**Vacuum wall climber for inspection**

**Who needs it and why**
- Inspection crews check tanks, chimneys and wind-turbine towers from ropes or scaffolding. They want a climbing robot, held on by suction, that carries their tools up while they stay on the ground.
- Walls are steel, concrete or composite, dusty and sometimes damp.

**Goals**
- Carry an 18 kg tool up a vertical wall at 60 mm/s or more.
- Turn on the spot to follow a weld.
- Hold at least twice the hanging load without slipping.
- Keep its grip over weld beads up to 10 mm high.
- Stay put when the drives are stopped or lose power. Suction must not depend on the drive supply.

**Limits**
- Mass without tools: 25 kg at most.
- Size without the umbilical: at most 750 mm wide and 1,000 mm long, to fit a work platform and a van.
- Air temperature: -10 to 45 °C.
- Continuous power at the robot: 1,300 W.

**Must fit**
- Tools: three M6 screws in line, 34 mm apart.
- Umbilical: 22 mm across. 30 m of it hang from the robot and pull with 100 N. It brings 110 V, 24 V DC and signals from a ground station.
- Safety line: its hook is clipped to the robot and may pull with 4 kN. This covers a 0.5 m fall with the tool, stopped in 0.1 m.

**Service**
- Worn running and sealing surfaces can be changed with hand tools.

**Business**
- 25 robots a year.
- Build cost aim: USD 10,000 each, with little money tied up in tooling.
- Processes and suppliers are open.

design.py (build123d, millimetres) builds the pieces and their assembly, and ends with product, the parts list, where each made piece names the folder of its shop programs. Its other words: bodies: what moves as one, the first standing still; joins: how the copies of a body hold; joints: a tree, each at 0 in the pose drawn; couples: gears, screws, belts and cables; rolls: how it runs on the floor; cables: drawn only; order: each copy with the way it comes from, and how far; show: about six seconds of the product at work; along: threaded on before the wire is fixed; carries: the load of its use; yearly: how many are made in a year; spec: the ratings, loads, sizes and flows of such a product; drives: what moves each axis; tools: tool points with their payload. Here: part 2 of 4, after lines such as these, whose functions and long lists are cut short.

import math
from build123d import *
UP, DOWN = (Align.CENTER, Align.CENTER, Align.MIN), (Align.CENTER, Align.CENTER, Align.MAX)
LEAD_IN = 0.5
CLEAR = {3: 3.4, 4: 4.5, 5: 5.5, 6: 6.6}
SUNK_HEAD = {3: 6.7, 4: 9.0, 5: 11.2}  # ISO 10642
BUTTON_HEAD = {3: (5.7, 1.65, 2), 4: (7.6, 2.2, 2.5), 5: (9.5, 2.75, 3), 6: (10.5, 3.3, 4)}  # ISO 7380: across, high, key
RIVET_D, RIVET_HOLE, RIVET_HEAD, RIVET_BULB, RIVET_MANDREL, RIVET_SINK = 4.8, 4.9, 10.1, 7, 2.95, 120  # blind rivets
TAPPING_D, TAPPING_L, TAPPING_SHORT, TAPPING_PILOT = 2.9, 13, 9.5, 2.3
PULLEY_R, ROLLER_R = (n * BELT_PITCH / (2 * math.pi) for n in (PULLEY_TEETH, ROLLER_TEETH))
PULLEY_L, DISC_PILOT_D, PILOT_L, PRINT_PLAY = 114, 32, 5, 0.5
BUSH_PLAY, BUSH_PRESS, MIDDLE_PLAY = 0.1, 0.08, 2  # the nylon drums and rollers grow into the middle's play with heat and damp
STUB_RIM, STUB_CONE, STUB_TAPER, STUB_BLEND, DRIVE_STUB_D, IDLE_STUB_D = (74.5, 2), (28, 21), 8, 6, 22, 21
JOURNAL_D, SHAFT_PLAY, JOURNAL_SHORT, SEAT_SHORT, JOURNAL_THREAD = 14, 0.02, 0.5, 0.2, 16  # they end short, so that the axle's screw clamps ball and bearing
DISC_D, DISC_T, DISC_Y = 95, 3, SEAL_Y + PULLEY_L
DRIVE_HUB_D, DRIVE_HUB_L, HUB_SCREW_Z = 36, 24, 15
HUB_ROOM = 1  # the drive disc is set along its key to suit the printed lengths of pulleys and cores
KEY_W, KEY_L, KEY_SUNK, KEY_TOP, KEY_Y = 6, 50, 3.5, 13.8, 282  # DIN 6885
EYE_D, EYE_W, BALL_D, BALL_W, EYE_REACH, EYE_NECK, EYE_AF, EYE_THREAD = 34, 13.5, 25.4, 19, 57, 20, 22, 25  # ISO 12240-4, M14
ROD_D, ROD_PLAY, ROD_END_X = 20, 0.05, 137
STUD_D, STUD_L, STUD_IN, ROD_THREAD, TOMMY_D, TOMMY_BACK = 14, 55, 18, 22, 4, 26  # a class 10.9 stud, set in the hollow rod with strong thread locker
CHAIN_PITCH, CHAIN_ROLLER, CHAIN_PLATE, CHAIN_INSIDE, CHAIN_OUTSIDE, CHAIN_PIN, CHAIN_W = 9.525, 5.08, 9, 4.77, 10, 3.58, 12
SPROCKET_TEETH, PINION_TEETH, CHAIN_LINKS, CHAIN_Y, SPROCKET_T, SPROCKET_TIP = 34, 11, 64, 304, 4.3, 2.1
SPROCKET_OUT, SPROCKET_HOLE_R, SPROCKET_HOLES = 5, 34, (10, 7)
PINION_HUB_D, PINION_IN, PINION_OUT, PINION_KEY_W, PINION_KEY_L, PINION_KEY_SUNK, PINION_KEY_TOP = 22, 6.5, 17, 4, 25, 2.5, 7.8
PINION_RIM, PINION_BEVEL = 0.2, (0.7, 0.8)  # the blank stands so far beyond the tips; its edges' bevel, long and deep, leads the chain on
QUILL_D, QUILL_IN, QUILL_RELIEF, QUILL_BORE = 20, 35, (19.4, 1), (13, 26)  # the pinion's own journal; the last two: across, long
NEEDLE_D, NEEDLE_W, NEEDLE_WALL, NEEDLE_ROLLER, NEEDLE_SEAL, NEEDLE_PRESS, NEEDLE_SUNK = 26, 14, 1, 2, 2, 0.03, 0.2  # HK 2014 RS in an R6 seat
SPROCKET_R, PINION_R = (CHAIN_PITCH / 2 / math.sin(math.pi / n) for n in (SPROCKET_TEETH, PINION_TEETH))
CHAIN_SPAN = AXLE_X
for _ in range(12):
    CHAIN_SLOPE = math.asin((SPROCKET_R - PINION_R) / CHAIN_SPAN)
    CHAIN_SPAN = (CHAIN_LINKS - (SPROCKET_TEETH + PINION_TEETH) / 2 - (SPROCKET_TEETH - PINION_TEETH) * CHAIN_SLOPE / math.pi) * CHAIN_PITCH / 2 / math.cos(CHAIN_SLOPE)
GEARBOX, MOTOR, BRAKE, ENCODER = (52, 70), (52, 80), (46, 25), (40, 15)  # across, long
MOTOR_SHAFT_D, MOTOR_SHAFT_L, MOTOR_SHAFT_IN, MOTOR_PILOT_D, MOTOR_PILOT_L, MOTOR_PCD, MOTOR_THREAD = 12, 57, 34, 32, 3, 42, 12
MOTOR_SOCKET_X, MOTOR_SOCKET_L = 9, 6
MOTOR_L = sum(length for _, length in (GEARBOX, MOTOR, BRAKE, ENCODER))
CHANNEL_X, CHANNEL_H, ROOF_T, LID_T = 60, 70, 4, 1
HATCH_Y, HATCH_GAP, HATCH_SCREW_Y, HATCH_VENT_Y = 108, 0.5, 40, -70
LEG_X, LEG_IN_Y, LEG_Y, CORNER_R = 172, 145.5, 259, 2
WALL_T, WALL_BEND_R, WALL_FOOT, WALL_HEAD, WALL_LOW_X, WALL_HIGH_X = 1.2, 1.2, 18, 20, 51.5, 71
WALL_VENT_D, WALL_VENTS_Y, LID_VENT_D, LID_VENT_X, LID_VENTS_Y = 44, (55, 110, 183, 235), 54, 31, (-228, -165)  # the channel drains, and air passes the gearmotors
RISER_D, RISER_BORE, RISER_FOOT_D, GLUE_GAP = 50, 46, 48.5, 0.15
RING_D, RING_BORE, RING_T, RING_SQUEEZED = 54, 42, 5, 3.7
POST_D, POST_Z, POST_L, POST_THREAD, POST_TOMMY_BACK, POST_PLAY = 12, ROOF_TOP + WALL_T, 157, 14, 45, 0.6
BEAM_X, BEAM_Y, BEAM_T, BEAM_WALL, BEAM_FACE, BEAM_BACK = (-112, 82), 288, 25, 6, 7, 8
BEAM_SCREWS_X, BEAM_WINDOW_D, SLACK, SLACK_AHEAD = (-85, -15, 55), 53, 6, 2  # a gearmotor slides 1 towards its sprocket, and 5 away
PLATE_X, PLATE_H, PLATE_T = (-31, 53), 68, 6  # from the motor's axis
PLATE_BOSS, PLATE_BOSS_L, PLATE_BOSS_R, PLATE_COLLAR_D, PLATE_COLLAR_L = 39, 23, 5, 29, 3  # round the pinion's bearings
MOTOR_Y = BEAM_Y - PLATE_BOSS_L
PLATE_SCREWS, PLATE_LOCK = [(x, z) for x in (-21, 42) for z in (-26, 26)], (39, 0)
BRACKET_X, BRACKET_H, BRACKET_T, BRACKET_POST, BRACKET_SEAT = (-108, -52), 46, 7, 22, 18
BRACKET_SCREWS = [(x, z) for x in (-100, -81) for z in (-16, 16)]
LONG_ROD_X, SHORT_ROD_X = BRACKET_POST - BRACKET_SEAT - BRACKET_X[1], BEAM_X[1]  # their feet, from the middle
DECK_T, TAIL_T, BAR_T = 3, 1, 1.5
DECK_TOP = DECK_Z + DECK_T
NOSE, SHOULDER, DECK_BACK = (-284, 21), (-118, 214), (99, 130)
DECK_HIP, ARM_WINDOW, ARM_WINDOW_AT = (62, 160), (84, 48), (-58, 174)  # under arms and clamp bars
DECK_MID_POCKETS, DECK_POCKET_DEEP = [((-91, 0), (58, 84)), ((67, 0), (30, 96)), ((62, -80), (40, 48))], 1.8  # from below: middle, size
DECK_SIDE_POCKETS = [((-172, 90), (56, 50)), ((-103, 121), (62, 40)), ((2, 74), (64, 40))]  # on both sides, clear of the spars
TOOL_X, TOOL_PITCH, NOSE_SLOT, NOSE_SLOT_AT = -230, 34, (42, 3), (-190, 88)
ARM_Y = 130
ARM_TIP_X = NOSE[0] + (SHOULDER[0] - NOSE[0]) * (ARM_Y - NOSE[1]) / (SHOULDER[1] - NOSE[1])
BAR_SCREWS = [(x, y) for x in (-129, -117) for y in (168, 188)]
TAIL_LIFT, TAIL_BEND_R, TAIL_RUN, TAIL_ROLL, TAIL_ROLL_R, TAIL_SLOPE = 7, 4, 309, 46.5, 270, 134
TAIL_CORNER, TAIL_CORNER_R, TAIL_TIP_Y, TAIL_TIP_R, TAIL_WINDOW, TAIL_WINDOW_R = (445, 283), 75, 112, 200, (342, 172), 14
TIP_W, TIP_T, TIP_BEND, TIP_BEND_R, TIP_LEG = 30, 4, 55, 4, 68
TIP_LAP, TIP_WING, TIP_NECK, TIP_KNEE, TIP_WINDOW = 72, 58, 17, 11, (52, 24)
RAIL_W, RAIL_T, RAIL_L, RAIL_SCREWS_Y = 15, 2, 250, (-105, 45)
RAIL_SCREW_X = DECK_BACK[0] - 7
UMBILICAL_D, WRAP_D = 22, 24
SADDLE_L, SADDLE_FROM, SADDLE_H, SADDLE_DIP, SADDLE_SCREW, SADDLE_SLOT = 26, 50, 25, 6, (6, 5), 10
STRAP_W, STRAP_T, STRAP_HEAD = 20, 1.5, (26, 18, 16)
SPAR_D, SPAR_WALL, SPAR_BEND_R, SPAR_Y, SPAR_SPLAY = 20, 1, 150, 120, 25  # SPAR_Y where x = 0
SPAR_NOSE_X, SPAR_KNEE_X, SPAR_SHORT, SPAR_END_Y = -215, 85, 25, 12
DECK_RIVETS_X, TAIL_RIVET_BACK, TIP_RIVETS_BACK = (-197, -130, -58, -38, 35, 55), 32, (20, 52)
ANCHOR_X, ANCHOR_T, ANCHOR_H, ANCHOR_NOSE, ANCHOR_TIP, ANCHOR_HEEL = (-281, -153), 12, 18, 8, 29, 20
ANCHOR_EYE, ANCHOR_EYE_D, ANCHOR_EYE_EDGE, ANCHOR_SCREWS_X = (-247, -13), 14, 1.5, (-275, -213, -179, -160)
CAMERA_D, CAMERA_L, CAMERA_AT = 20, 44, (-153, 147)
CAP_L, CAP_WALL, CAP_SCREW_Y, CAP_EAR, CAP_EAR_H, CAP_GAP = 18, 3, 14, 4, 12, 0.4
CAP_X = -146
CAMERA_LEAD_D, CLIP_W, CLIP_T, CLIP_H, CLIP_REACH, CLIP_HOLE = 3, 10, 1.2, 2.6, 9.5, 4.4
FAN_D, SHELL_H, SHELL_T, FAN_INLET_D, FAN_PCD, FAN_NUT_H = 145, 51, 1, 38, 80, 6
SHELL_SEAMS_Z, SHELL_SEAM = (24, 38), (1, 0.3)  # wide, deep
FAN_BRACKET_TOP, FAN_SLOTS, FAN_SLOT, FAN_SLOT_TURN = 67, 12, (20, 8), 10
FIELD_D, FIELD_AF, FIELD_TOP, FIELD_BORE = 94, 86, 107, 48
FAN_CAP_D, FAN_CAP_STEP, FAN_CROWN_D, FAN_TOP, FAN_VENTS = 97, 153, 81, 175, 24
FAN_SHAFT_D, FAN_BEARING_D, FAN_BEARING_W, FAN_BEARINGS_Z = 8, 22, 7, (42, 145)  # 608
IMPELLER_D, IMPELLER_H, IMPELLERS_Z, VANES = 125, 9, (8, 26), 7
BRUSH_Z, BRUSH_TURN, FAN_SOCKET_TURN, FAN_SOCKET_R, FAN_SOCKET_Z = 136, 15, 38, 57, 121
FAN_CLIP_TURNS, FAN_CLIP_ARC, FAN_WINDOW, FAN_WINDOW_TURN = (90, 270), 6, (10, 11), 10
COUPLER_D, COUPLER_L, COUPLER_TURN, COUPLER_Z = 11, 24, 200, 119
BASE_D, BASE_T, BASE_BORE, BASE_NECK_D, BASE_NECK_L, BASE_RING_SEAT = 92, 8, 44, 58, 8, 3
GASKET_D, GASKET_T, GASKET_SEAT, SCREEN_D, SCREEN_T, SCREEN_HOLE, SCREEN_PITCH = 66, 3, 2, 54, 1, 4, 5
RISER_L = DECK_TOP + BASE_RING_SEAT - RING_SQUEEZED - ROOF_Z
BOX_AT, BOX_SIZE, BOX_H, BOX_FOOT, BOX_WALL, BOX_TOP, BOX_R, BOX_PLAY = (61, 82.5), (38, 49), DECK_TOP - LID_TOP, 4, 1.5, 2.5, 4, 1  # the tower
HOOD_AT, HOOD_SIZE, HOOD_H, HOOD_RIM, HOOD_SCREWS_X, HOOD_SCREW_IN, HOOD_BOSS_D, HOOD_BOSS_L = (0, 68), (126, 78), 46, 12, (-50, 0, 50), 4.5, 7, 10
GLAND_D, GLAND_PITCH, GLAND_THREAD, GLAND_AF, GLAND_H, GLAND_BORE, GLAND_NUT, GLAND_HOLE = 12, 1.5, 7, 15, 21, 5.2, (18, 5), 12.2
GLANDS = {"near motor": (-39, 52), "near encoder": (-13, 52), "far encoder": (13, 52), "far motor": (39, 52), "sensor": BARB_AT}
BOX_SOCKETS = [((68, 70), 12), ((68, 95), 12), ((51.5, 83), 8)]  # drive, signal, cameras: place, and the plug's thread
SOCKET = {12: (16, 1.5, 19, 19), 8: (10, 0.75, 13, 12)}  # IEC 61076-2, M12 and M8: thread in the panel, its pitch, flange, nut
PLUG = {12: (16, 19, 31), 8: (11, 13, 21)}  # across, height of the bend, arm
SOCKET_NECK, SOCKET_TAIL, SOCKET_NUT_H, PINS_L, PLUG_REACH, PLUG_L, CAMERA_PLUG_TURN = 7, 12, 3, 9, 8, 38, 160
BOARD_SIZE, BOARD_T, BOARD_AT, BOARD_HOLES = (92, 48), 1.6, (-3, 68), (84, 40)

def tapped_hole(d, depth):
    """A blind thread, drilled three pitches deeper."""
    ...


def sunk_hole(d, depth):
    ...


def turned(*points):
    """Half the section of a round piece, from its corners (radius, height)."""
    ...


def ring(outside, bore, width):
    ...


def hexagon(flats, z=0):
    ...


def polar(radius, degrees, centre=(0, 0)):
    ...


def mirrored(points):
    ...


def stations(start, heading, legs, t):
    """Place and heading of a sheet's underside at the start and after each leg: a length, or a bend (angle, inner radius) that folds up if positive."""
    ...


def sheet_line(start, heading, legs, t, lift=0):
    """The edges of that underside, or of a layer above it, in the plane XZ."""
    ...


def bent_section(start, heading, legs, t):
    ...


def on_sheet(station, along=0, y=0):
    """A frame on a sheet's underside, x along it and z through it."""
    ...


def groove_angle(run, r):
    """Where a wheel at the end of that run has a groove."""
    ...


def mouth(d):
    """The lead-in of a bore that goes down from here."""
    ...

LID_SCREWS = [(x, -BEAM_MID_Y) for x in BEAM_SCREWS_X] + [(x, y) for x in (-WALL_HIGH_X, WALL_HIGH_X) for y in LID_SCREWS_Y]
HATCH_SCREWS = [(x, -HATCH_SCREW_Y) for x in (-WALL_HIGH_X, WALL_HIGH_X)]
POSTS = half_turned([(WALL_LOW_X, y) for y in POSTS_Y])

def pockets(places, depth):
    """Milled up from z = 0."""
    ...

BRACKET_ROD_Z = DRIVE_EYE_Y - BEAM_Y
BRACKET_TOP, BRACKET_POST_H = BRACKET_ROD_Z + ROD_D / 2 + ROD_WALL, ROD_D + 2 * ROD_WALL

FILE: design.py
BRACKET_MOUTH_X, BRACKET_SCREW_X = -LONG_ROD_X - BRACKET_SEAT, -LONG_ROD_X - BRACKET_SEAT / 2


def make_rod_bracket():
    """The long rod's foot; its post stands between the chain's two runs."""
    with BuildPart() as part:
        with Locations((sum(BRACKET_X) / 2, 0)):
            Box(BRACKET_X[1] - BRACKET_X[0], BRACKET_H, BRACKET_T, align=UP)
        with Locations((BRACKET_X[1] - BRACKET_POST / 2, 0)):
            Box(BRACKET_POST, BRACKET_POST_H, BRACKET_TOP, align=UP)
        with Locations((BRACKET_SCREW_X, 0, BRACKET_TOP)):
            Hole(4 / 2, BRACKET_TOP - BRACKET_ROD_Z)
        with Locations(Location((BRACKET_MOUTH_X, 0, BRACKET_ROD_Z), (0, -90, 0))):
            Cylinder(ROD_D / 2, BRACKET_SEAT, align=DOWN, mode=Mode.SUBTRACT)
            mouth(ROD_D)
        with Locations(*[(x, z, BRACKET_T) for x, z in BRACKET_SCREWS]):
            sunk_hole(5, BRACKET_T)
    return part.part


MOTOR_SCREWS = [polar(MOTOR_PCD / 2, 45 + 90 * k) for k in range(4)]


PLATE_SLOTS = [(x - SLACK_AHEAD, z) for x, z in (*PLATE_SCREWS, PLATE_LOCK)]
PLATE_BACK, PILOT_SEAT = -PLATE_T - PLATE_BOSS_L, MOTOR_PILOT_L + NEEDLE_SUNK


def make_motor_plate():
    """Slides on its slots to set the chain's slack. Its two needle bearings take the chain's pull, and the gearmotor behind them gives torque only."""
    with BuildPart() as part:
        with BuildSketch():
            with Locations((sum(PLATE_X) / 2, 0)):
                RectangleRounded(PLATE_X[1] - PLATE_X[0], PLATE_H, CORNER_R)
            with Locations(*PLATE_SLOTS):
                SlotCenterToCenter(SLACK, CLEAR[5], mode=Mode.SUBTRACT)
        extrude(amount=-PLATE_T)
        with BuildSketch(Plane.XY.offset(PLATE_BACK)):
            RectangleRounded(PLATE_BOSS, PLATE_BOSS, PLATE_BOSS_R)
        extrude(amount=PLATE_BOSS_L)
        Cylinder(PLATE_COLLAR_D / 2, PLATE_COLLAR_L, align=UP)
        Hole((NEEDLE_D - NEEDLE_PRESS) / 2)
        with Locations((0, 0, PLATE_COLLAR_L)):
            mouth(NEEDLE_D - NEEDLE_PRESS)
        with Locations(Location((0, 0, PLATE_BACK), (180, 0, 0))):
            Hole(MOTOR_PILOT_D / 2, PILOT_SEAT)
            mouth(MOTOR_PILOT_D)
        with Locations(*MOTOR_SCREWS):
            sunk_hole(5, -PLATE_BACK)
    return part.part


def make_lid():
    """Covers the channel inside a track, ties the side beam to the walls and steadies two posts."""
    edge, ear = CHANNEL_X + WALL_HEAD, BEAM_Y - BEAM_T - 8
    with BuildPart() as part:
        with BuildSketch() as plan:
            Polygon((-edge, -HATCH_Y), (-edge, -ear), (BEAM_X[0], -ear), (BEAM_X[0], -BEAM_Y), (BEAM_X[1], -BEAM_Y), (BEAM_X[1], -ear), (edge, 20 - ear), (edge, -HATCH_Y), align=None)
            fillet(plan.vertices(), CORNER_R)
            for places, d in ((LID_SCREWS, CLEAR[4]), ([at for at in POSTS if at[1] < 0], POST_D + POST_PLAY), ([(way * LID_VENT_X, y) for way in (-1, 1) for y in LID_VENTS_Y], LID_VENT_D)):
                with Locations(*places):
                    Circle(d / 2, mode=Mode.SUBTRACT)
        extrude(amount=LID_T)
    return part.part


def hatch_plan(side):
    with BuildSketch() as plan:
        with Locations((0, side * HATCH_Y / 2)):
            RectangleRounded(2 * (CHANNEL_X + WALL_HEAD), HATCH_Y - HATCH_GAP, CORNER_R)
        Circle(RISER_D / 2 + HATCH_GAP, mode=Mode.SUBTRACT)
        with Locations(*[(x, side * HATCH_SCREW_Y) for x, _ in HATCH_SCREWS]):
            Circle(CLEAR[4] / 2, mode=Mode.SUBTRACT)
    return plan.sketch


def make_hatch():
    """Meets the box floor round the riser. Both open on the gearmotors' plugs, with the tracks left on."""
    with BuildPart() as part:
        extrude(hatch_plan(-1), amount=LID_T)
        with Locations((-LID_VENT_X, HATCH_VENT_Y), (LID_VENT_X, HATCH_VENT_Y)):
            Hole(LID_VENT_D / 2)
    return part.part


HOOD_SCREWS = [(HOOD_AT[0] + x, HOOD_AT[1] + way * (HOOD_SIZE[1] / 2 - HOOD_SCREW_IN)) for x in HOOD_SCREWS_X for way in (-1, 1)]
BOARD_SCREWS = [(BOARD_AT[0] + x * BOARD_HOLES[0] / 2, BOARD_AT[1] + y * BOARD_HOLES[1] / 2) for x in (-1, 1) for y in (-1, 1)]


def make_box_floor():
    """The far hatch; every lead leaves the connector box through a gland in it."""
    with BuildPart() as part:
        extrude(hatch_plan(1), amount=LID_T)
        for places, d in ((GLANDS.values(), GLAND_HOLE), (HOOD_SCREWS, CLEAR[3])):
            with Locations(*places):
                Hole(d / 2)
    return part.part


def box_plan(at, size, inset, z=0):
    with BuildSketch(Plane.XY.offset(z)) as plan, Locations(at):
        RectangleRounded(*(side - 2 * inset for side in size), max(BOX_R - inset, CORNER_R))
    return plan.sketch


def make_connector_box():
    """A sealed hood over the board, with a tower that brings the leads up to the deck. Its screws end in blind bosses outside the gasket, which also set its squeeze."""
    ceiling = HOOD_H - BOX_WALL
    with BuildPart() as part:
        extrude(box_plan(HOOD_AT, HOOD_SIZE, 0), amount=HOOD_H)
        extrude(box_plan(BOX_AT, BOX_SIZE, 0, BOX_H), amount=BOX_FOOT - BOX_WALL - BOX_H)
        chamfer(part.faces().sort_by(Axis.Z)[-1].edges(), 2 * LEAD_IN)
        for at, size, inset, low, high in ((BOX_AT, BOX_SIZE, BOX_WALL, BOX_FOOT, BOX_H - BOX_TOP), (HOOD_AT, HOOD_SIZE, BOX_WALL, BOX_FOOT, ceiling),
                                           (HOOD_AT, HOOD_SIZE, BOX_WALL, 0, GASKET_SEAT), (HOOD_AT, HOOD_SIZE, HOOD_RIM, 0, BOX_FOOT)):
            extrude(box_plan(at, size, inset, low), amount=high - low, mode=Mode.SUBTRACT)
        for places, z, length in ((HOOD_SCREWS, 0, HOOD_BOSS_L + BOX_WALL), (BOARD_SCREWS, ceiling - HOOD_BOSS_L, HOOD_BOSS_L)):
            with Locations(*[(x, y, z) for x, y in places]):
                Cylinder(HOOD_BOSS_D / 2, length, align=UP)
                Cylinder(TAPPING_PILOT / 2, TAPPING_SHORT, align=UP, mode=Mode.SUBTRACT)
        for (x, y), d in BOX_SOCKETS:
            with Locations((x, y, BOX_H)):
                Hole(SOCKET[d][0] / 2 + 0.2, BOX_TOP)
    return part.part


def make_box_gasket():
    """Drawn at its free thickness; the connector box squeezes it by a third."""
    with BuildPart() as part:
        extrude(box_plan(HOOD_AT, HOOD_SIZE, BOX_WALL + PRINT_PLAY / 2), amount=GASKET_T)
        extrude(box_plan(HOOD_AT, HOOD_SIZE, HOOD_RIM), amount=GASKET_T, mode=Mode.SUBTRACT)
        with Locations(*HOOD_SCREWS):
            Hole((HOOD_BOSS_D + PRINT_PLAY) / 2)
    return part.part


RISER_FOOT = [(RISER_FOOT_D / 2 - LEAD_IN / 2, 0), (RISER_FOOT_D / 2, LEAD_IN / 2), (RISER_FOOT_D / 2, ROOF_T), (RISER_D / 2, ROOF_T)]


def make_riser():
    with BuildPart() as part:
        revolve(turned((RISER_BORE / 2, 0), *RISER_FOOT, (RISER_D / 2, RISER_L - LEAD_IN / 2), (RISER_D / 2 - LEAD_IN / 2, RISER_L), (RISER_BORE / 2, RISER_L)))
    return part.part


def make_riser_ring():
    """Stuck in the fan base and drawn at its free thickness; the riser's end squeezes it by a quarter, and the deck lifts off it freely."""
    return ring(RING_D - PRINT_PLAY, RING_BORE, RING_T)


def make_post():
    """Stands on the roof and carries the deck; a bar in the cross hole holds it while its screws are turned."""
    with BuildPart() as part:
        Cylinder(POST_D / 2, POST_L, align=UP)
        chamfer(part.edges().filter_by(GeomType.CIRCLE), LEAD_IN)
        with Locations((0, 0, POST_L), Rot(180, 0, 0)):
            tapped_hole(6, POST_THREAD)
        with Locations((0, 0, POST_L - POST_TOMMY_BACK)):
            Cylinder(TOMMY_D / 2, POST_D + 2, rotation=(0, 90, 0), mode=Mode.SUBTRACT)
    return part.part


# Deck and tail

FAN_SCREWS = [polar(FAN_PCD / 2, 180 + 120 * k) for k in range(3)]
CAP_SCREWS = [(CAP_X, CAMERA_AT[1] + way * CAP_SCREW_Y) for way in (-1, 1)]
ARM_END = [(ARM_TIP_X, ARM_Y), SHOULDER, (0, SHOULDER[1])]
RAIL_SCREWS = [(RAIL_SCREW_X, y) for y in RAIL_SCREWS_Y]
TOOL_HOLES = [(TOOL_X + k * TOOL_PITCH, 0) for k in (-1, 0, 1)]
ANCHOR_SCREWS = [(x, 0) for x in ANCHOR_SCREWS_X]
DECK_POCKETS = DECK_MID_POCKETS + [(place, size) for at, size in DECK_SIDE_POCKETS for place in mirrored([at])]
TAIL_LEGS = ((ARM_TIP_X - 1, 0), 0, [2 - ARM_TIP_X, (TAIL_LIFT, TAIL_BEND_R), TAIL_RUN, (TAIL_ROLL, TAIL_ROLL_R), TAIL_SLOPE], TAIL_T)
TAIL_TIP = stations(*TAIL_LEGS)[-1]
TIP_LEGS = ((-TIP_LAP, -SPAR_D - TIP_T), 0, [TIP_LAP - TIP_KNEE, (TIP_BEND, TIP_BEND_R), TIP_LEG], TIP_T)
TIP_ROOT = stations(*TIP_LEGS)[2]

# A spar seen from the side: under the deck, up to the tail's roll, which it touches, and on under the tail's slope
ROLL_START, SPAR_REACH, SPAR_KNEE = stations(*TAIL_LEGS)[3], TAIL_ROLL_R + TAIL_T + SPAR_D / 2, (SPAR_KNEE_X, -DECK_T - SPAR_D / 2)
ROLL_CENTRE = polar(TAIL_ROLL_R + TAIL_T, TAIL_LIFT + 90, ROLL_START[0])
SPAR_RISE = math.degrees(math.atan2(ROLL_CENTRE[1] - SPAR_KNEE[1], ROLL_CENTRE[0] - SPAR_KNEE[0]) - math.asin(SPAR_REACH / math.dist(ROLL_CENTRE, SPAR_KNEE)))
SPAR_TOUCH = polar(SPAR_REACH, SPAR_RISE - 90, ROLL_CENTRE)
SPAR_ELBOW = polar(SPAR_REACH * math.tan(math.radians(TAIL_TIP[1] - SPAR_RISE) / 2), SPAR_RISE, SPAR_TOUCH)
SPAR_END = polar(-SPAR_SHORT, TAIL_TIP[1], polar(SPAR_D / 2, TAIL_TIP[1] - 90, TAIL_TIP[0]))


def on_spar(x, z, side):
    """Both bends lie in one plane, which leans inward."""
    splayed, splayed_end = (SPAR_Y + v * math.tan(math.radians(SPAR_SPLAY)) for v in (x, SPAR_END[0]))
    return Vector(x, side * (splayed - (splayed_end - SPAR_END_Y) * (z - SPAR_KNEE[1]) / (SPAR_END[1] - SPAR_KNEE[1])), z)


def spar_corners(side):
    return [on_spar(*at, side) for at in ((SPAR_NOSE_X, SPAR_KNEE[1]), SPAR_KNEE, SPAR_ELBOW, SPAR_END)]


def spar_holes(side):
    """Frames on a spar's skin, z outward, for the rivets of deck, tail and tip bracket."""
    elbow, end = spar_corners(side)[2:]
    back = (elbow - end).normalized()
    centres = ([(on_spar(x, SPAR_KNEE[1], side), 0) for x in DECK_RIVETS_X], [(on_spar(*SPAR_TOUCH, side), SPAR_RISE), (end + back * TAIL_RIVET_BACK, TAIL_TIP[1])],
               [(end + back * far, TAIL_TIP[1] + 180) for far in TIP_RIVETS_BACK])
    return [[Pos(at) * Rot(0, -slope, 0) * Pos(0, 0, SPAR_D / 2) for at, slope in row] for row in centres]


DECK_RIVETS, TAIL_RIVETS, TIP_RIVETS = (near + far for near, far in zip(spar_holes(-1), spar_holes(1)))
DECK_RIVETS_AT = [(place.position.X, place.position.Y) for place in DECK_RIVETS]

def spar(side):
    with BuildPart() as part:
        with BuildLine() as path:
            FilletPolyline(*spar_corners(side), radius=SPAR_BEND_R)
        start, knee = spar_corners(side)[:2]
        with BuildSketch(Plane(start, z_dir=knee - start)):
            Circle(SPAR_D / 2)
            Circle(SPAR_D / 2 - SPAR_WALL, mode=Mode.SUBTRACT)
        sweep(path=path.line)
        with Locations(*sum(spar_holes(side), [])):
            Hole(RIVET_HOLE / 2, SPAR_D / 4)
    return part.part


def make_near_spar():
    return spar(-1)


def make_far_spar():
    return spar(1)


def make_deck():
    """The tool platform."""
    with BuildPart() as part:
        with BuildSketch() as plan:
            Polygon(*mirrored([(x, -y) for x, y in (NOSE, SHOULDER, (0, SHOULDER[1]), (0, DECK_HIP[1]), DECK_HIP, DECK_BACK)]), align=None)
            fillet(plan.vertices(), 2 * CORNER_R)
            with Locations(*mirrored([NOSE_SLOT_AT])):
                SlotOverall(*NOSE_SLOT, mode=Mode.SUBTRACT)
            with Locations(*mirrored([ARM_WINDOW_AT])):
                RectangleRounded(*ARM_WINDOW, 10, mode=Mode.SUBTRACT)
            with Locations(BOX_AT):
                RectangleRounded(*(side + BOX_PLAY for side in BOX_SIZE), BOX_R + BOX_PLAY / 2, mode=Mode.SUBTRACT)
            for places, d in ((TOOL_HOLES + POSTS, CLEAR[6]), ([(0, 0)], BASE_NECK_D + 0.5), (FAN_SCREWS + [(RAIL_SCREW_X, 0)], CLEAR[5]), (RAIL_SCREWS + mirrored(BAR_SCREWS), CLEAR[4]),
                              (mirrored(CAP_SCREWS), 3)):
                with Locations(*places):
                    Circle(d / 2, mode=Mode.SUBTRACT)
        extrude(amount=DECK_T)
        pockets(DECK_POCKETS, DECK_POCKET_DEEP)
        with Locations((0, 0, DECK_T)):  # these heads lie flush under the paint
            with Locations(*DECK_RIVETS_AT):
                CounterSinkHole(RIVET_HOLE / 2, RIVET_HEAD / 2, DECK_T, RIVET_SINK)
            with Locations(*ANCHOR_SCREWS):
                sunk_hole(4, DECK_T)
    return part.part


ANCHOR_THREADS = [(Location((x, 0, 0), (-90, 0, 0)), d) for places, d in ((ANCHOR_SCREWS, 4), (TOOL_HOLES, 6)) for x, _ in places]


def make_anchor():
    """The safety line's hook goes in its eye, whenever the robot is off the ground. It also takes the tool's screws."""
    tip = (ANCHOR_EYE[0], -ANCHOR_TIP)
    with BuildPart() as part:
        with BuildSketch() as side:
            Polygon((ANCHOR_X[0], 0), (ANCHOR_X[0], -ANCHOR_NOSE), tip, (tip[0] + ANCHOR_HEEL, -ANCHOR_H), (ANCHOR_X[1], -ANCHOR_H), (ANCHOR_X[1], 0), align=None)
            fillet([v for v in side.vertices() if v.Y < -ANCHOR_NOSE and v.X < ANCHOR_X[1]], ANCHOR_EYE_D)
        extrude(amount=ANCHOR_T / 2, both=True)
        with Locations((*ANCHOR_EYE, ANCHOR_T / 2), Location((*ANCHOR_EYE, -ANCHOR_T / 2), (180, 0, 0))):
            CounterSinkHole(ANCHOR_EYE_D / 2, ANCHOR_EYE_D / 2 + ANCHOR_EYE_EDGE, ANCHOR_T, 90)
        for place, d in ANCHOR_THREADS:
            with Locations(place):
                Hole(d / 2, ANCHOR_TIP)
    return part.part


def tail_plan():
    """The tail's underside seen from above."""
    tip = (TAIL_TIP[0][0], TAIL_TIP_Y)
    with BuildSketch() as plan:
        Polygon(*mirrored([(x, -y) for x, y in (TAIL_WINDOW, (0, ARM_Y), *ARM_END, TAIL_CORNER, tip)]), align=None)
        for (x, y), radius in ((TAIL_CORNER, TAIL_CORNER_R), (tip, TAIL_TIP_R), (TAIL_WINDOW, TAIL_WINDOW_R), (SHOULDER, 2 * CORNER_R), (ARM_END[0], CORNER_R)):
            fillet([v for v in plan.vertices() if math.dist((v.X, abs(v.Y)), (x, y)) < 0.01], radius)
        with Locations(*mirrored([ARM_WINDOW_AT])):
            RectangleRounded(*ARM_WINDOW, 10, mode=Mode.SUBTRACT)
    return plan.sketch


TAIL_HOLES = [(at, CLEAR[4]) for at in mirrored(BAR_SCREWS)] + [(at, CLEAR[3]) for at in mirrored(CAP_SCREWS)]


def make_tail():
    """A skin on the spars: two arms round a window, and the raised plate that keeps the umbilical off the rollers."""
    room = Solid.extrude(tail_plan().face().moved(Pos(0, 0, -1)), (0, 0, 2 * TAIL_TIP[0][1]))
    underside = [face for edge in sheet_line(*TAIL_LEGS) for face in (Face.extrude(edge.moved(Pos(0, -TAIL_CORNER[1], 0)), (0, 2 * TAIL_CORNER[1], 0)) & room).faces()]
    with BuildPart() as part:
        for face in underside:
            thicken(face, amount=TAIL_T, normal_override=(0, 0, 1))
        for (x, y), d in TAIL_HOLES:
            with Locations((x, y, TAIL_T)):
                Hole(d / 2, TAIL_T)
        with Locations(*TAIL_RIVETS):
            Cylinder(RIVET_HOLE / 2, 4 * TAIL_T, mode=Mode.SUBTRACT)
    return part.part


def make_clamp_bar():
    """Holds an arm of the tail on the deck; turned over for the other side."""
    with BuildPart() as part:
        with BuildSketch() as plan:
            Polygon((0, ARM_Y), *reversed(ARM_END), align=None)
            fillet([v for v in plan.vertices() if v.X == SHOULDER[0]], 2 * CORNER_R)
            fillet(plan.vertices().sort_by(Axis.X)[0], CORNER_R)
            for places, d in ((BAR_SCREWS, CLEAR[4]), (CAP_SCREWS, CLEAR[3])):
                with Locations(*places):
                    Circle(d / 2, mode=Mode.SUBTRACT)
        extrude(amount=BAR_T)
    return part.part


RAIL_HOLES = [(y, CLEAR[4]) for y in RAIL_SCREWS_Y] + [(0, CLEAR[5])]
RAIL_CORNER = (DECK_BACK[0] + RAIL_T + 0.5, 0, DECK_TOP + RAIL_T)


def make_edge_rail():
    """An angle over the deck's rear edge, with the earth screw; its outer corner is the origin."""
    with BuildPart() as part:
        with BuildSketch(Plane.XZ):
            Polygon((0, 0), (-RAIL_W, 0), (-RAIL_W, -RAIL_T), (-RAIL_T, -RAIL_T), (-RAIL_T, -RAIL_W), (0, -RAIL_W), align=None)
        extrude(amount=RAIL_L / 2, both=True)
        for y, d in RAIL_HOLES:
            with Locations((RAIL_SCREW_X - RAIL_CORNER[0], y)):
                Hole(d / 2, RAIL_T)
    return part.part


def tip_plan(end):
    """The tip bracket's foot, and its leg laid flat as far as that x."""
    with BuildSketch() as plan:
        Polygon(*mirrored([(-TIP_LAP, -TIP_WING), (TIP_W / 2 - TIP_WING - TIP_NECK, -TIP_WING), (-TIP_NECK, -TIP_W / 2), (end, -TIP_W / 2)]), align=None)
        fillet([v for v in plan.vertices() if v.X < end - 1], 2 * CORNER_R)
        with Locations((-TIP_WINDOW[0], 0)):
            Circle(TIP_WINDOW[1] / 2, mode=Mode.SUBTRACT)
        with Locations(*[(at.X, at.Y) for place in TIP_RIVETS for at in [(on_sheet(TAIL_TIP).inverse() * place).position]]):
            Circle(RIVET_HOLE / 2, mode=Mode.SUBTRACT)
    return plan.sketch


def make_tip_bracket():
    """Ties the spars' ends together and reaches round the tail's tip to the saddle."""
    start, heading, legs, t = TIP_LEGS
    with BuildPart() as part:
        extrude(tip_plan(-TIP_KNEE).moved(Pos(0, 0, start[1])), amount=t)
        extrude(bent_section((-TIP_KNEE, start[1]), heading, legs[1:], t), amount=TIP_W / 2, both=True)
        with Locations(*[on_sheet(TIP_ROOT, SADDLE_FROM + SADDLE_SCREW[1], way * SADDLE_SCREW[0]) for way in (-1, 1)]):
            Cylinder(CLEAR[3] / 2, TIP_T, align=UP, mode=Mode.SUBTRACT)
    return part.part


CRADLE_X = SADDLE_H - SADDLE_DIP + UMBILICAL_D / 2


def make_saddle():
    """The umbilical lies along z in its cradle; the strap runs through the slot."""
    with BuildPart() as part:
        with BuildSketch():
            with Locations((SADDLE_H / 2, 0)):
                Rectangle(SADDLE_H, UMBILICAL_D)
            with Locations((CRADLE_X, 0)):
                Circle(UMBILICAL_D / 2, mode=Mode.SUBTRACT)
        extrude(amount=SADDLE_L)
        with Locations((SADDLE_SLOT + STRAP_T / 2, 0, SADDLE_L / 2)):
            Box(STRAP_T + 0.5, UMBILICAL_D, STRAP_W + 1, mode=Mode.SUBTRACT)
        with Locations(*[(SADDLE_SCREW[1], way * SADDLE_SCREW[0]) for way in (-1, 1)]):
            Cylinder(TAPPING_PILOT / 2, TAPPING_L, align=UP, mode=Mode.SUBTRACT)
    return part.part


def make_camera_cap():
    """Two screws draw it down on the camera."""
    r = CAMERA_D / 2
    with BuildPart() as part:
        with BuildSketch(Plane.YZ):
            with Locations((0, r)):
                Circle(r + CAP_WALL)
            Rectangle(2 * (CAP_SCREW_Y + CAP_EAR), CAP_EAR_H, align=(Align.CENTER, Align.MIN))
            with Locations((0, CAP_GAP)):
                Rectangle(4 * CAMERA_D, CAMERA_D, align=(Align.CENTER, Align.MAX), mode=Mode.SUBTRACT)
            SlotCenterToCenter(CAMERA_D, CAMERA_D, rotation=90, mode=Mode.SUBTRACT)
        extrude(amount=CAP_L / 2, both=True)
        with Locations(*[(0, way * CAP_SCREW_Y, CAP_EAR_H) for way in (-1, 1)]):
            Hole(CLEAR[3] / 2, CAP_EAR_H)
            Cylinder(3, CAMERA_D, align=UP, mode=Mode.SUBTRACT)  # room for the heads
    return part.part


def base_bores():
    """The fan base's inside, from the gasket's seat down to the skirt round the riser."""
    gasket, screen = BASE_T - GASKET_SEAT, BASE_T - GASKET_SEAT - SCREEN_T
    return [(GASKET_D / 2 + 0.1, BASE_T), (GASKET_D / 2 + 0.1, gasket), (SCREEN_D / 2 + 0.3, gasket), (SCREEN_D / 2 + 0.3, screen), (BASE_BORE / 2, screen), (BASE_BORE / 2, BASE_RING_SEAT),
            (RING_D / 2, BASE_RING_SEAT), (RING_D / 2, 2 - BASE_NECK_L), (RING_D / 2 + 0.7, -BASE_NECK_L)]


def make_fan_base():
    neck, rim, c = BASE_NECK_D / 2, BASE_D / 2, LEAD_IN
    with BuildPart() as part:
        revolve(turned((neck - c, -BASE_NECK_L), (neck, c - BASE_NECK_L), (neck, 0), (rim, 0), (rim, BASE_T - c), (rim - c, BASE_T), *base_bores()))
        with Locations(*[(x, y, BASE_T) for x, y in FAN_SCREWS]):
            Hole(CLEAR[5] / 2, BASE_T)
    return part.part


def make_inlet_screen():
    with BuildPart() as part:
        with BuildSketch():
            Circle(SCREEN_D / 2)
            for ring in range(5):
                with PolarLocations(ring * SCREEN_PITCH, 6 * ring or 1):
                    Circle(SCREEN_HOLE / 2, mode=Mode.SUBTRACT)
        extrude(amount=SCREEN_T)
    return part.part


def make_fan_gasket():
    """Drawn at its free thickness; the fan's shell squeezes it by a third."""
    with BuildPart() as part:
        Cylinder(GASKET_D / 2, GASKET_T, align=UP)
        Hole(BASE_BORE / 2)
    return part.part


def make_interface_board():
    with BuildPart() as part:
        with BuildSketch():
            RectangleRounded(*BOARD_SIZE, CORNER_R)
            with GridLocations(*BOARD_HOLES, 2, 2):
                Circle(1.6, mode=Mode.SUBTRACT)
        extrude(amount=BOARD_T)
    return part.part


# Chain drive: all but the pinion is bought

CHAIN_RUN = CHAIN_SPAN * math.cos(CHAIN_SLOPE) / CHAIN_PITCH  # in pitches
PULLEY_TURN = groove_angle(0, PULLEY_R) + 120  # the hubs' set screws point up
PINION_TURN = 90 - math.degrees(CHAIN_SLOPE) - (math.ceil(CHAIN_RUN) - CHAIN_RUN) * 360 / PINION_TEETH


def chain_pins():
    """Clockwise from the top of the large sprocket."""
    slope, wrap = math.degrees(CHAIN_SLOPE), PINION_TEETH * (0.5 - CHAIN_SLOPE / math.pi)
    for s in range(CHAIN_LINKS):
        if s < CHAIN_RUN:
            yield polar(s * CHAIN_PITCH, -slope, polar(SPROCKET_R, 90 - slope))
        elif s < CHAIN_RUN + wrap:
            yield polar(PINION_R, 90 - slope - (s - CHAIN_RUN) * 360 / PINION_TEETH, (CHAIN_SPAN, 0))
        elif s < 2 * CHAIN_RUN + wrap:
            yield polar((s - CHAIN_RUN - wrap) * CHAIN_PITCH, 180 + slope, polar(PINION_R, slope - 90, (CHAIN_SPAN, 0)))
        else:
            yield polar(SPROCKET_R, slope - 90 - (s - 2 * CHAIN_RUN - wrap) * 360 / SPROCKET_TEETH)


def make_chain():
    pins = list(chain_pins())
    links = [Location(((a[0] + b[0]) / 2, (a[1] + b[1]) / 2), math.degrees(math.atan2(b[1] - a[1], b[0] - a[0]))) for a, b in zip(pins, pins[1:] + pins[:1])]
    with BuildPart() as part:
        with BuildSketch(Plane.XY.offset(CHAIN_INSIDE / 2), Plane.XY.offset(-CHAIN_OUTSIDE / 2)):
            with Locations(*pins):
                Circle(CHAIN_PLATE / 2)
            with Locations(*links):
                Rectangle(CHAIN_PITCH, 0.7 * CHAIN_PLATE)
        extrude(amount=(CHAIN_OUTSIDE - CHAIN_INSIDE) / 2)
        with Locations(*pins):
            Cylinder(CHAIN_ROLLER / 2, CHAIN_INSIDE)
            Cylinder(CHAIN_PIN / 2, CHAIN_W)
    return part.part


def sprocket_section(teeth, first):
    """The teeth, with a roller's seat at the angle first."""
    r, seat, step = CHAIN_PITCH / 2 / math.sin(math.pi / teeth), 0.52 * CHAIN_ROLLER, 360 / teeth
    with BuildSketch() as section:
        with BuildLine():
            for a in (first + k * step for k in range(teeth)):
                ends = [polar(seat, a + 180 + way * 62, polar(r, a)) for way in (1, 0, -1)]
                ThreePointArc(*ends)
                Polyline(ends[2], polar(r + SPROCKET_TIP, a + 0.44 * step), polar(r + SPROCKET_TIP, a + 0.56 * step), polar(seat, a + step + 242, polar(r, a + step)))
        make_face()
    return section.sketch


SPROCKET_IN = CHAIN_Y - DISC_Y - DRIVE_HUB_L - HUB_ROOM


def make_sprocket():
    with BuildPart() as part:
        extrude(sprocket_section(SPROCKET_TEETH, 90 - math.degrees(CHAIN_SLOPE) - PULLEY_TURN), amount=SPROCKET_T / 2, both=True)
        with Locations((0, 0, -SPROCKET_IN)):
            Cylinder(DRIVE_HUB_D / 2, SPROCKET_IN + SPROCKET_OUT, align=UP)
        Hole(DRIVE_STUB_D / 2)
        for k, d in enumerate(SPROCKET_HOLES):
            with PolarLocations(SPROCKET_HOLE_R, 6, 30 * k + 27):
                Hole(d / 2)
        Box(KEY_TOP, KEY_W, 2 * SPROCKET_IN, align=(Align.MIN, Align.CENTER, Align.CENTER), mode=Mode.SUBTRACT)
        with Locations(Location((DRIVE_HUB_D / 2, 0, -SPROCKET_IN / 2), (0, 90, 0))):
            Hole(5 / 2, DRIVE_HUB_D / 4)
    return part.part


PINION_SCREW = Location((0, PINION_HUB_D / 2, 11), (-90, 0, 0))


def pinion_side(way):
    """Corners of one side of the toothed disc, from the hub outward."""
    rim, side = PINION_R + SPROCKET_TIP + PINION_RIM, way * SPROCKET_T / 2
    return [(PINION_HUB_D / 2, side), (rim - PINION_BEVEL[0], side), (rim, side - way * PINION_BEVEL[1])]


PINION_HUB = [(PINION_HUB_D / 2 - LEAD_IN, PINION_OUT), (PINION_HUB_D / 2, PINION_OUT - LEAD_IN), *pinion_side(1)]


def make_pinion():
    """Case-hardened; its ground quill runs in the needles, and stands clear of the gearmotor's shaft, which drives only its outer end."""
    r, c = QUILL_D / 2, LEAD_IN
    with BuildPart() as part:
        revolve(turned((0, -QUILL_IN), (r - c, -QUILL_IN), (r, c - QUILL_IN), (r, -PINION_IN), (PINION_HUB_D / 2, -PINION_IN), *pinion_side(-1), *reversed(PINION_HUB), (0, PINION_OUT)))
        extrude(sprocket_section(PINION_TEETH, 0), amount=QUILL_IN + 1, both=True, mode=Mode.INTERSECT)
        with Locations((0, 0, -PINION_IN - QUILL_RELIEF[1])):
            add(ring(PINION_HUB_D, *QUILL_RELIEF), mode=Mode.SUBTRACT)
        Hole(MOTOR_SHAFT_D / 2)
        with Locations((0, 0, -QUILL_IN)):
            Cylinder(QUILL_BORE[0] / 2, QUILL_BORE[1], align=UP, mode=Mode.SUBTRACT)
        Box(PINION_KEY_TOP, PINION_KEY_W, 2 * QUILL_IN, align=(Align.MIN, Align.CENTER, Align.CENTER), mode=Mode.SUBTRACT)
        with Locations(PINION_SCREW):
            Hole(4 / 2, PINION_HUB_D / 2)
    return part.part


def make_needle_cup():
    """Its sealed end lies on z = 0."""
    with BuildPart() as part:
        Cylinder(NEEDLE_D / 2, NEEDLE_W, align=DOWN)
        fillet(part.edges().filter_by(GeomType.CIRCLE), 0.8 * NEEDLE_WALL)
        Hole(QUILL_D / 2 + 0.2 * NEEDLE_ROLLER)
        with Locations((0, 0, -NEEDLE_WALL - NEEDLE_SEAL)):
            Cylinder(NEEDLE_D / 2 - NEEDLE_WALL, NEEDLE_W - 2 * NEEDLE_WALL - NEEDLE_SEAL, align=DOWN, mode=Mode.SUBTRACT)
    return part.part


def make_needles():
    with BuildPart() as part:
        with Locations((0, 0, NEEDLE_WALL + NEEDLE_SUNK - NEEDLE_W)):
            add(ring(NEEDLE_D - 2 * NEEDLE_WALL, QUILL_D + 2 * SHAFT_PLAY, NEEDLE_W - 2 * (NEEDLE_WALL + NEEDLE_SUNK) - NEEDLE_SEAL))
    return part.part


def make_key(width, length):
    with BuildPart() as part:
        with BuildSketch():
            SlotOverall(length, width)
        extrude(amount=width)
    return part.part


# Bought: gearmotor with brake and encoder; its flange lies on z = 0

def can(size, top):
    with BuildPart() as part:
        with Locations((0, 0, top)):
            Cylinder(size[0] / 2, size[1], align=DOWN)
        chamfer(part.edges().filter_by(GeomType.CIRCLE), 0.8)
    return part.part


def make_gearbox():
    with BuildPart() as part:
        add(can(GEARBOX, 0))
        Cylinder((MOTOR_PILOT_D - SHAFT_PLAY) / 2, MOTOR_PILOT_L, align=UP)
        with Locations((0, 0, MOTOR_PILOT_L)):
            Hole((MOTOR_SHAFT_D + BUSH_PLAY) / 2, MOTOR_SHAFT_IN + MOTOR_PILOT_L)
        with Locations(*MOTOR_SCREWS):
            Hole(5 / 2, MOTOR_THREAD)
    return part.part


def make_drive_motor():
    return can(MOTOR, -GEARBOX[1])


def make_brake():
    return can(BRAKE, -GEARBOX[1] - MOTOR[1])


def make_encoder():
    with BuildPart() as part:
        add(can(ENCODER, ENCODER[1] - MOTOR_L))
        with Locations((-MOTOR_SOCKET_X, 0, -MOTOR_L), (MOTOR_SOCKET_X, 0, -MOTOR_L)):  # sealed, keyed sockets: motor; brake, encoder and thermal switch
            Box(8, 16, MOTOR_SOCKET_L, align=DOWN)
    return part.part


PINION_KEY_Z = CHAIN_Y - MOTOR_Y + PINION_OUT - LEAD_IN - PINION_KEY_L / 2


def make_motor_shaft():
    with BuildPart() as part:
        with Locations((0, 0, -MOTOR_SHAFT_IN)):
            Cylinder(MOTOR_SHAFT_D / 2, MOTOR_SHAFT_IN + MOTOR_SHAFT_L, align=UP)
        chamfer(part.edges().group_by(Axis.Z)[-1], LEAD_IN)
        with BuildSketch(Plane((MOTOR_SHAFT_D / 2 - PINION_KEY_SUNK, 0, PINION_KEY_Z), (0, 0, 1), (1, 0, 0))):
            SlotOverall(PINION_KEY_L, PINION_KEY_W)
        extrude(amount=PINION_KEY_W, mode=Mode.SUBTRACT)
    return part.part


# Bought: two-stage bypass vacuum motor; its inlet face lies on z = 0

def make_fan_shell():
    r, inside, baffle = FAN_D / 2, FAN_D / 2 - SHELL_T, sum(IMPELLERS_Z) / 2 + 6
    with BuildPart() as part:
        Cylinder(r, SHELL_H, align=UP)
        fillet(part.edges().group_by(Axis.Z)[0], 5)
        offset(amount=-SHELL_T, openings=part.faces().sort_by(Axis.Z)[-1])
        revolve(turned((FAN_INLET_D / 2, baffle), (inside, baffle), (inside, baffle + SHELL_T), (FAN_INLET_D / 2, baffle + SHELL_T)))  # between the stages
        Hole(FAN_INLET_D / 2)
        with Locations(*[(0, 0, z) for z in SHELL_SEAMS_Z]):
            add(ring(FAN_D + 1, FAN_D - 2 * SHELL_SEAM[1], SHELL_SEAM[0]), mode=Mode.SUBTRACT)
        with Locations(*FAN_SCREWS):  # weld nuts
            Cylinder(5, FAN_NUT_H, align=UP)
            Cylinder(5 / 2, FAN_NUT_H, align=UP, mode=Mode.SUBTRACT)
    return part.part


def make_fan_bracket():
    r, top, floor, seat = FAN_D / 2, FAN_BRACKET_TOP, FAN_BEARINGS_Z[0] - 3, FAN_BEARING_D / 2
    well, boss = FIELD_AF / 2 - 1, FAN_BEARINGS_Z[0] + FAN_BEARING_W
    with BuildPart() as part:
        revolve(turned((6, floor), (well + 4, floor), (well + 4, top - 3), (r - 3, top - 3), (r - 3, SHELL_H - 4), (r - SHELL_T, SHELL_H - 4), (r - SHELL_T, SHELL_H), (r, SHELL_H), (r, top - 2), (r - 2, top),
                       (well, top), (well, floor + 3), (seat + 3, floor + 3), (seat + 3, boss), (seat, boss), (seat, floor + 3), (6, floor + 3)))
        with Locations((0, 0, SHELL_H + 2)), PolarLocations(r - 2, FAN_SLOTS, FAN_SLOT_TURN):  # exhaust
            Box(6, *FAN_SLOT, align=UP, mode=Mode.SUBTRACT)
    return part.part


def make_fan_diffuser():
    r, low, well = FAN_D / 2 - 7, FAN_BEARINGS_Z[0] - 3, FIELD_AF / 2 + 3
    with BuildPart() as part:
        revolve(turned((well, low), (r, low), (r, FAN_BRACKET_TOP - 3), (r - 1, FAN_BRACKET_TOP - 3), (r - 1, low + 1), (well, low + 1)))
    return part.part


def make_fan_field():
    with BuildPart() as part:
        with BuildSketch(Plane.XY.offset(FAN_BRACKET_TOP)):
            Circle(FIELD_D / 2)
            Rectangle(FIELD_D, FIELD_AF - 6, rotation=35, mode=Mode.INTERSECT)  # the cooling air leaves at the flats
            Circle(FIELD_BORE / 2, mode=Mode.SUBTRACT)
        extrude(amount=FIELD_TOP - FAN_BRACKET_TOP)
    return part.part


def make_fan_coil():
    with BuildPart() as part:
        Cylinder(FIELD_BORE / 2 + 12, 12)
        Hole(FIELD_BORE / 2 + 2)
        fillet(part.edges().filter_by(GeomType.CIRCLE), 4)
    return part.part


def make_fan_bridge():
    """Carries the upper bearing and the two brushes."""
    top, seat, leg = FAN_BEARINGS_Z[1] + FAN_BEARING_W, FAN_BEARING_D / 2, FIELD_BORE / 2 + 13
    with BuildPart() as part:
        with Locations(Rot(0, 0, BRUSH_TURN)):
            with Locations((0, 0, FIELD_TOP)):
                Box(2 * leg + 8, 16, top - FIELD_TOP - 3, align=UP)
                Box(2 * leg, 16, FAN_BEARINGS_Z[1] - FIELD_TOP, align=UP, mode=Mode.SUBTRACT)
            with Locations((0, 0, BRUSH_Z)):
                Box(2 * leg, 10, 8)
                Cylinder(13, 8, mode=Mode.SUBTRACT)
        with Locations((0, 0, top)):
            Cylinder(seat + 3, FAN_BEARING_W, align=DOWN)
            Hole(seat, FAN_BEARING_W)
    return part.part


def make_fan_bearing():
    with BuildPart() as part:
        Cylinder(FAN_BEARING_D / 2, FAN_BEARING_W, align=UP)
        Hole(FAN_SHAFT_D / 2 + SHAFT_PLAY)
    return part.part


FAN_SOCKET = Rot(0, 0, FAN_SOCKET_TURN) * Location((FAN_SOCKET_R, 10, FAN_SOCKET_Z), (-90, 0, 0))


def make_fan_cap():
    r, crown, low, step = FAN_CAP_D / 2, FAN_CROWN_D / 2, FIELD_TOP - 2, FAN_CAP_STEP
    with BuildPart() as part:
        with Locations(Rot(0, 0, BRUSH_TURN)), Locations((0, 0, BRUSH_Z - 12)):  # hoods over the brush holders
            Box(FAN_CAP_D + 5, 24, 26, align=UP)
        fillet(part.edges(), 4)
        with Locations((0, 0, low)), PolarLocations(r - 1, 8, 28):  # ribs
            Box(4, 3, step - low - 4, align=UP)
        revolve(turned((0, low), (r, low), (r - 1, step - 3), (r - 3, step), (crown - 1.5, step + 3), (crown - 1.5, FAN_TOP - 10), (crown, FAN_TOP - 10), (crown, FAN_TOP - 1), (crown - 1, FAN_TOP), (0, FAN_TOP)))
        with Locations(FAN_SOCKET):  # the supply's inlet
            Box(22, 22, 20, align=DOWN)
            add(pin_cup(12))
        revolve(turned((0, low), (FIELD_D / 2, low), (FIELD_D / 2, FIELD_TOP), (r - 3, FIELD_TOP), (r - 4, step - 3), (crown - 3.5, step + 1), (crown - 3.5, FAN_TOP - 2.5), (0, FAN_TOP - 2.5)), mode=Mode.SUBTRACT)
        with Locations(*[Rot(0, 0, turn + way * FAN_WINDOW_TURN) * Pos(r, 0, FIELD_TOP + 2) for turn in FAN_CLIP_TURNS for way in (-1, 1)]):
            Box(12, *FAN_WINDOW, align=UP, mode=Mode.SUBTRACT)
        with BuildSketch(Plane.XY.offset(FAN_TOP)):  # cooling vents
            with PolarLocations(crown - 11, FAN_VENTS):
                SlotOverall(13, 3.5)
            with PolarLocations(crown - 23, FAN_VENTS // 2):
                Circle(1.5)
            Circle(2.5)
        extrude(amount=-3, mode=Mode.SUBTRACT)
    return part.part


def make_fan_clip():
    """Holds the cap on the field."""
    r = FAN_CAP_D / 2
    with BuildPart() as part:
        revolve(turned((r, FIELD_TOP), (r + 1.5, FIELD_TOP), (r + 0.5, FAN_CAP_STEP - 3), (r - 1, FAN_CAP_STEP - 3)), revolution_arc=FAN_CLIP_ARC)
    return part.part


def make_fan_rotor():
    """Shaft, two impellers, armature, commutator and cooling fan"""
    r, top = IMPELLER_D / 2, FAN_BEARINGS_Z[1] + FAN_BEARING_W
    with BuildPart() as part:
        with Locations((0, 0, IMPELLERS_Z[0])):
            Cylinder(FAN_SHAFT_D / 2, FAN_TOP - 8 - IMPELLERS_Z[0], align=UP)
        for z in IMPELLERS_Z:
            revolve(turned((FAN_INLET_D / 2, z), (r, z), (r, z + 0.8), (FAN_INLET_D / 2, z + 0.8)))
            with Locations((0, 0, z + IMPELLER_H)):
                Cylinder(r, 0.8, align=DOWN)
                with PolarLocations(0.62 * r, VANES):
                    Box(0.72 * r, 0.8, IMPELLER_H, rotation=(0, 0, 35), align=DOWN)
        for d, start, end in ((12, FAN_BEARINGS_Z[0] + FAN_BEARING_W, FAN_BEARINGS_Z[1] - 0.2), (40, FAN_BRACKET_TOP - 11, FIELD_TOP + 14), (FIELD_BORE - 1.5, FAN_BRACKET_TOP, FIELD_TOP),
                              (25, BRUSH_Z - 9, BRUSH_Z + 7), (20, top + 6, top + 12)):
            with Locations((0, 0, start)):
                Cylinder(d / 2, end - start, align=UP)
        with Locations((0, 0, top + 9)), PolarLocations(20, 9):
            Box(24, 12, 1, rotation=(35, 0, 0))
    return part.part


# Bought: rod ends, bearings, connectors and small parts

def make_rod_end():
    """The shank points to +x."""
    with BuildPart() as part:
        Cylinder(EYE_D / 2, EYE_W)
        fillet(part.edges().filter_by(GeomType.CIRCLE), 2)
        with Locations(Location((EYE_REACH, 0, 0), (0, 90, 0))):
            Cylinder(EYE_NECK / 2, EYE_THREAD + 6, align=DOWN)
            with Locations((0, 0, -EYE_THREAD - 6)):
                Cone(EYE_W / 2, EYE_NECK / 2, 12, align=DOWN)
        with BuildSketch(Plane.YZ.offset(EYE_REACH)):
            RegularPolygon(EYE_AF / 2, 6, major_radius=False)
        extrude(amount=-8)
        with Locations(Location((EYE_REACH, 0, 0), (0, 90, 0))):
            Hole(JOURNAL_D / 2, EYE_THREAD)
        Sphere(BALL_D / 2 + 0.03, mode=Mode.SUBTRACT)
    return part.part


def make_rod_end_ball():
    with BuildPart() as part:
        Sphere(BALL_D / 2)
        Box(BALL_D, BALL_D, BALL_W, mode=Mode.INTERSECT)
        Hole(JOURNAL_D / 2)
    return part.part


def make_bush(bore, outside, length, flange, t):
    r, seat = (bore + BUSH_PLAY) / 2, (outside + BUSH_PRESS) / 2
    with BuildPart() as part:
        revolve(turned((r, t - length), (seat - 0.5, t - length), (seat, t - length + 1), (seat, 0), (flange / 2, 0), (flange / 2, t), (r, t)))
    return part.part


def make_barb():
    with BuildPart() as part:
        extrude(hexagon(8), amount=4)
        revolve(turned((0, -4.5), (2.5, -4.5), (2.5, 0), (1.5, 4), (1.5, 7), (1.9, 7), (1.5, 12), (1.9, 12), (1.4, 18), (0, 18)))
        Hole(0.9)
    return part.part


def make_cable_gland():
    """Body, seal and dome nut, drawn tightened; its sealing ring bears on z = 0."""
    r = GLAND_AF / 2
    with BuildPart() as part:
        revolve(turned((0, -GLAND_THREAD), (GLAND_D / 2 - 0.7, -GLAND_THREAD), (GLAND_D / 2, 0.7 - GLAND_THREAD), (GLAND_D / 2, 0), (r - 0.3, 0), (r - 0.3, 0.8 * GLAND_H), (0.6 * r, GLAND_H), (0, GLAND_H)))
        for z, height in ((1, 4), (6, 7.5)):
            extrude(hexagon(GLAND_AF, z), amount=height)
        Hole(GLAND_BORE / 2)
    return part.part


def make_gland_nut():
    with BuildPart() as part:
        extrude(hexagon(GLAND_NUT[0]), amount=GLAND_NUT[1])
        Hole(GLAND_D / 2)
    return part.part

def make_camera():
    """The lens looks along +z."""
    r, half = CAMERA_D / 2, CAMERA_L / 2
    with BuildPart() as part:
        revolve(turned((0, -half), (r - 3, -half), (r, 3 - half), (r, half - 0.5), (r - 0.5, half), (r - 2, half), (r - 3, half - 2), (0, half - 2)))
    return part.part


def pin_cup(d):
    """The robot has the pins, each set in a threaded cup; the leads that bring the supply end in shrouded contacts."""
    with BuildPart() as part:
        add(ring(d, 0.75 * d, PINS_L))
        Cylinder(d / 2, 2, align=UP)
        with PolarLocations(0.2 * d, 4, 45):
            Cylinder(0.5, PINS_L - 1, align=UP)
    return part.part


def make_socket(d):
    """Fitted from behind; its flange bears on z = 0."""
    thread_d, _, flange, _ = SOCKET[d]
    with BuildPart() as part:
        revolve(turned((0, -SOCKET_TAIL), (d / 2, -SOCKET_TAIL), (d / 2, -3), (flange / 2, -3), (flange / 2, 0), (thread_d / 2, 0), (thread_d / 2, SOCKET_NECK), (0, SOCKET_NECK)))
        with Locations((0, 0, SOCKET_NECK)):
            add(pin_cup(d))
    return part.part


def make_socket_nut(d):
    with BuildPart() as part:
        extrude(hexagon(SOCKET[d][3]), amount=SOCKET_NUT_H)
        Hole(SOCKET[d][0] / 2)
    return part.part


def plug_nut(d):
    r = PLUG[d][0] / 2
    return [(0, PLUG_REACH), (d / 2, PLUG_REACH), (d / 2, 0), (r, 0), (r, PLUG_REACH + 1), (r - 1.5, PLUG_REACH + 1), (r - 1.5, PLUG_REACH + 2)]


def make_plug(d):
    r = PLUG[d][0] / 2 - 0.5
    with BuildPart() as part:
        revolve(turned(*plug_nut(d), (r, PLUG_REACH + 2), (r, 0.7 * PLUG_L), (r - 2.5, PLUG_L), (0, PLUG_L)))
    return part.part


def make_angled_plug(d):
    """Its lead leaves towards +x."""
    across, bend, arm = PLUG[d]
    r = across / 2 - 1.5
    with BuildPart() as part:
        revolve(turned(*plug_nut(d), (r, bend + r - 1), (r - 1, bend + r), (0, bend + r)))
        with Locations(Location((0, 0, bend), (0, 90, 0))):
            Cone(r - 0.5, r - 1.5, arm, align=UP)
    return part.part


def make_lead_clip():
    """Drawn closed; the lead runs along y, and the screw stands CLIP_REACH towards +x."""
    r, bend, end = (CAMERA_LEAD_D + CLIP_T) / 2, 1 + CLIP_T / 2, CLIP_REACH + CLIP_W / 2
    middle, upper = r + CLIP_T / 2, CLIP_H - CLIP_T / 2
    fall = math.degrees(math.asin((middle - upper - bend) / (r + bend)))
    knee = polar(r + bend, fall)[0]
    with BuildPart() as part:
        with BuildLine(Plane.XZ) as path:
            Line((end, CLIP_T / 2), (0, CLIP_T / 2))
            CenterArc((0, middle), r, -90, -270 - fall)
            CenterArc((knee, upper + bend), bend, 180 - fall, 90 + fall)
            Line((knee, upper), (end, upper))
        with BuildSketch(Plane((end, 0, CLIP_T / 2), (0, 1, 0), (-1, 0, 0))):
            Rectangle(CLIP_W, CLIP_T)
        sweep(path=path.line)
        with Locations((CLIP_REACH, 0)):
            Hole(CLIP_HOLE / 2)
        fillet(part.edges().filter_by(Axis.Z).group_by(Axis.X)[-1], 0.4 * CLIP_W)
    return part.part


def make_earth_coupler():
    with BuildPart() as part:
        Cylinder(COUPLER_D / 2, COUPLER_L)
        chamfer(part.edges().filter_by(GeomType.CIRCLE), 2.5)
    return part.part


def make_earth_tag():
    with BuildPart() as part:
        with BuildSketch():
            Circle(4.75)
            Rectangle(10, 5, align=(Align.MIN, Align.CENTER))
            Circle(2.65, mode=Mode.SUBTRACT)
        extrude(amount=1)
        with Locations((15, 0, 3.2)):
            Cylinder(3.2, 14, rotation=(0, 90, 0))
    return part.part


def make_strap():
    """Drawn closed round the umbilical and through the saddle, its buckle on top."""
    r, inner = UMBILICAL_D / 2, SADDLE_SLOT + STRAP_T + 0.25
    with BuildPart() as part:
        with BuildSketch():
            for grow, mode in ((STRAP_T, Mode.ADD), (0, Mode.SUBTRACT)):
                with Locations((CRADLE_X, 0)):
                    Circle(r + grow, mode=mode)
                    Rectangle(CRADLE_X - inner + grow, 2 * (r + grow), align=(Align.MAX, Align.CENTER), mode=mode)
        extrude(amount=STRAP_W / 2, both=True)
        with Locations((CRADLE_X + r + STRAP_HEAD[2] / 2 + 1, 0, -5)):
            Box(STRAP_HEAD[2], STRAP_HEAD[1], STRAP_HEAD[0])
            with Locations((STRAP_HEAD[2] / 2 - 2, 0, STRAP_HEAD[0] / 2 + 4)):  # free end
                Box(4, 10, 18, rotation=(0, 25, 0))
    return part.part


def screw(d, length, head, key):
    """The shank points to -z from the face that bears; head: its corners (radius, height), from the shank up."""
    tip, top = 0.1 * d, head[-1][1]
    with BuildPart() as part:
        revolve(turned((0, -length), (d / 2 - tip, -length), (d / 2, tip - length), *head, (0, top)))
        extrude(hexagon(key, top), amount=0.45 * d, dir=(0, 0, -1), mode=Mode.SUBTRACT)
    return part.part


def button_screw(d, length):
    across, high, key = BUTTON_HEAD[d]
    return screw(d, length, [(d / 2, 0), (across / 2, 0), (across / 2, 0.15 * high), (0.42 * across, 0.55 * high), (0.65 * key, high)], key)


def sunk_screw(d, length):
    return screw(d, length, [(d / 2, (d - SUNK_HEAD[d]) / 2), (SUNK_HEAD[d] / 2, 0)], BUTTON_HEAD[d][2])
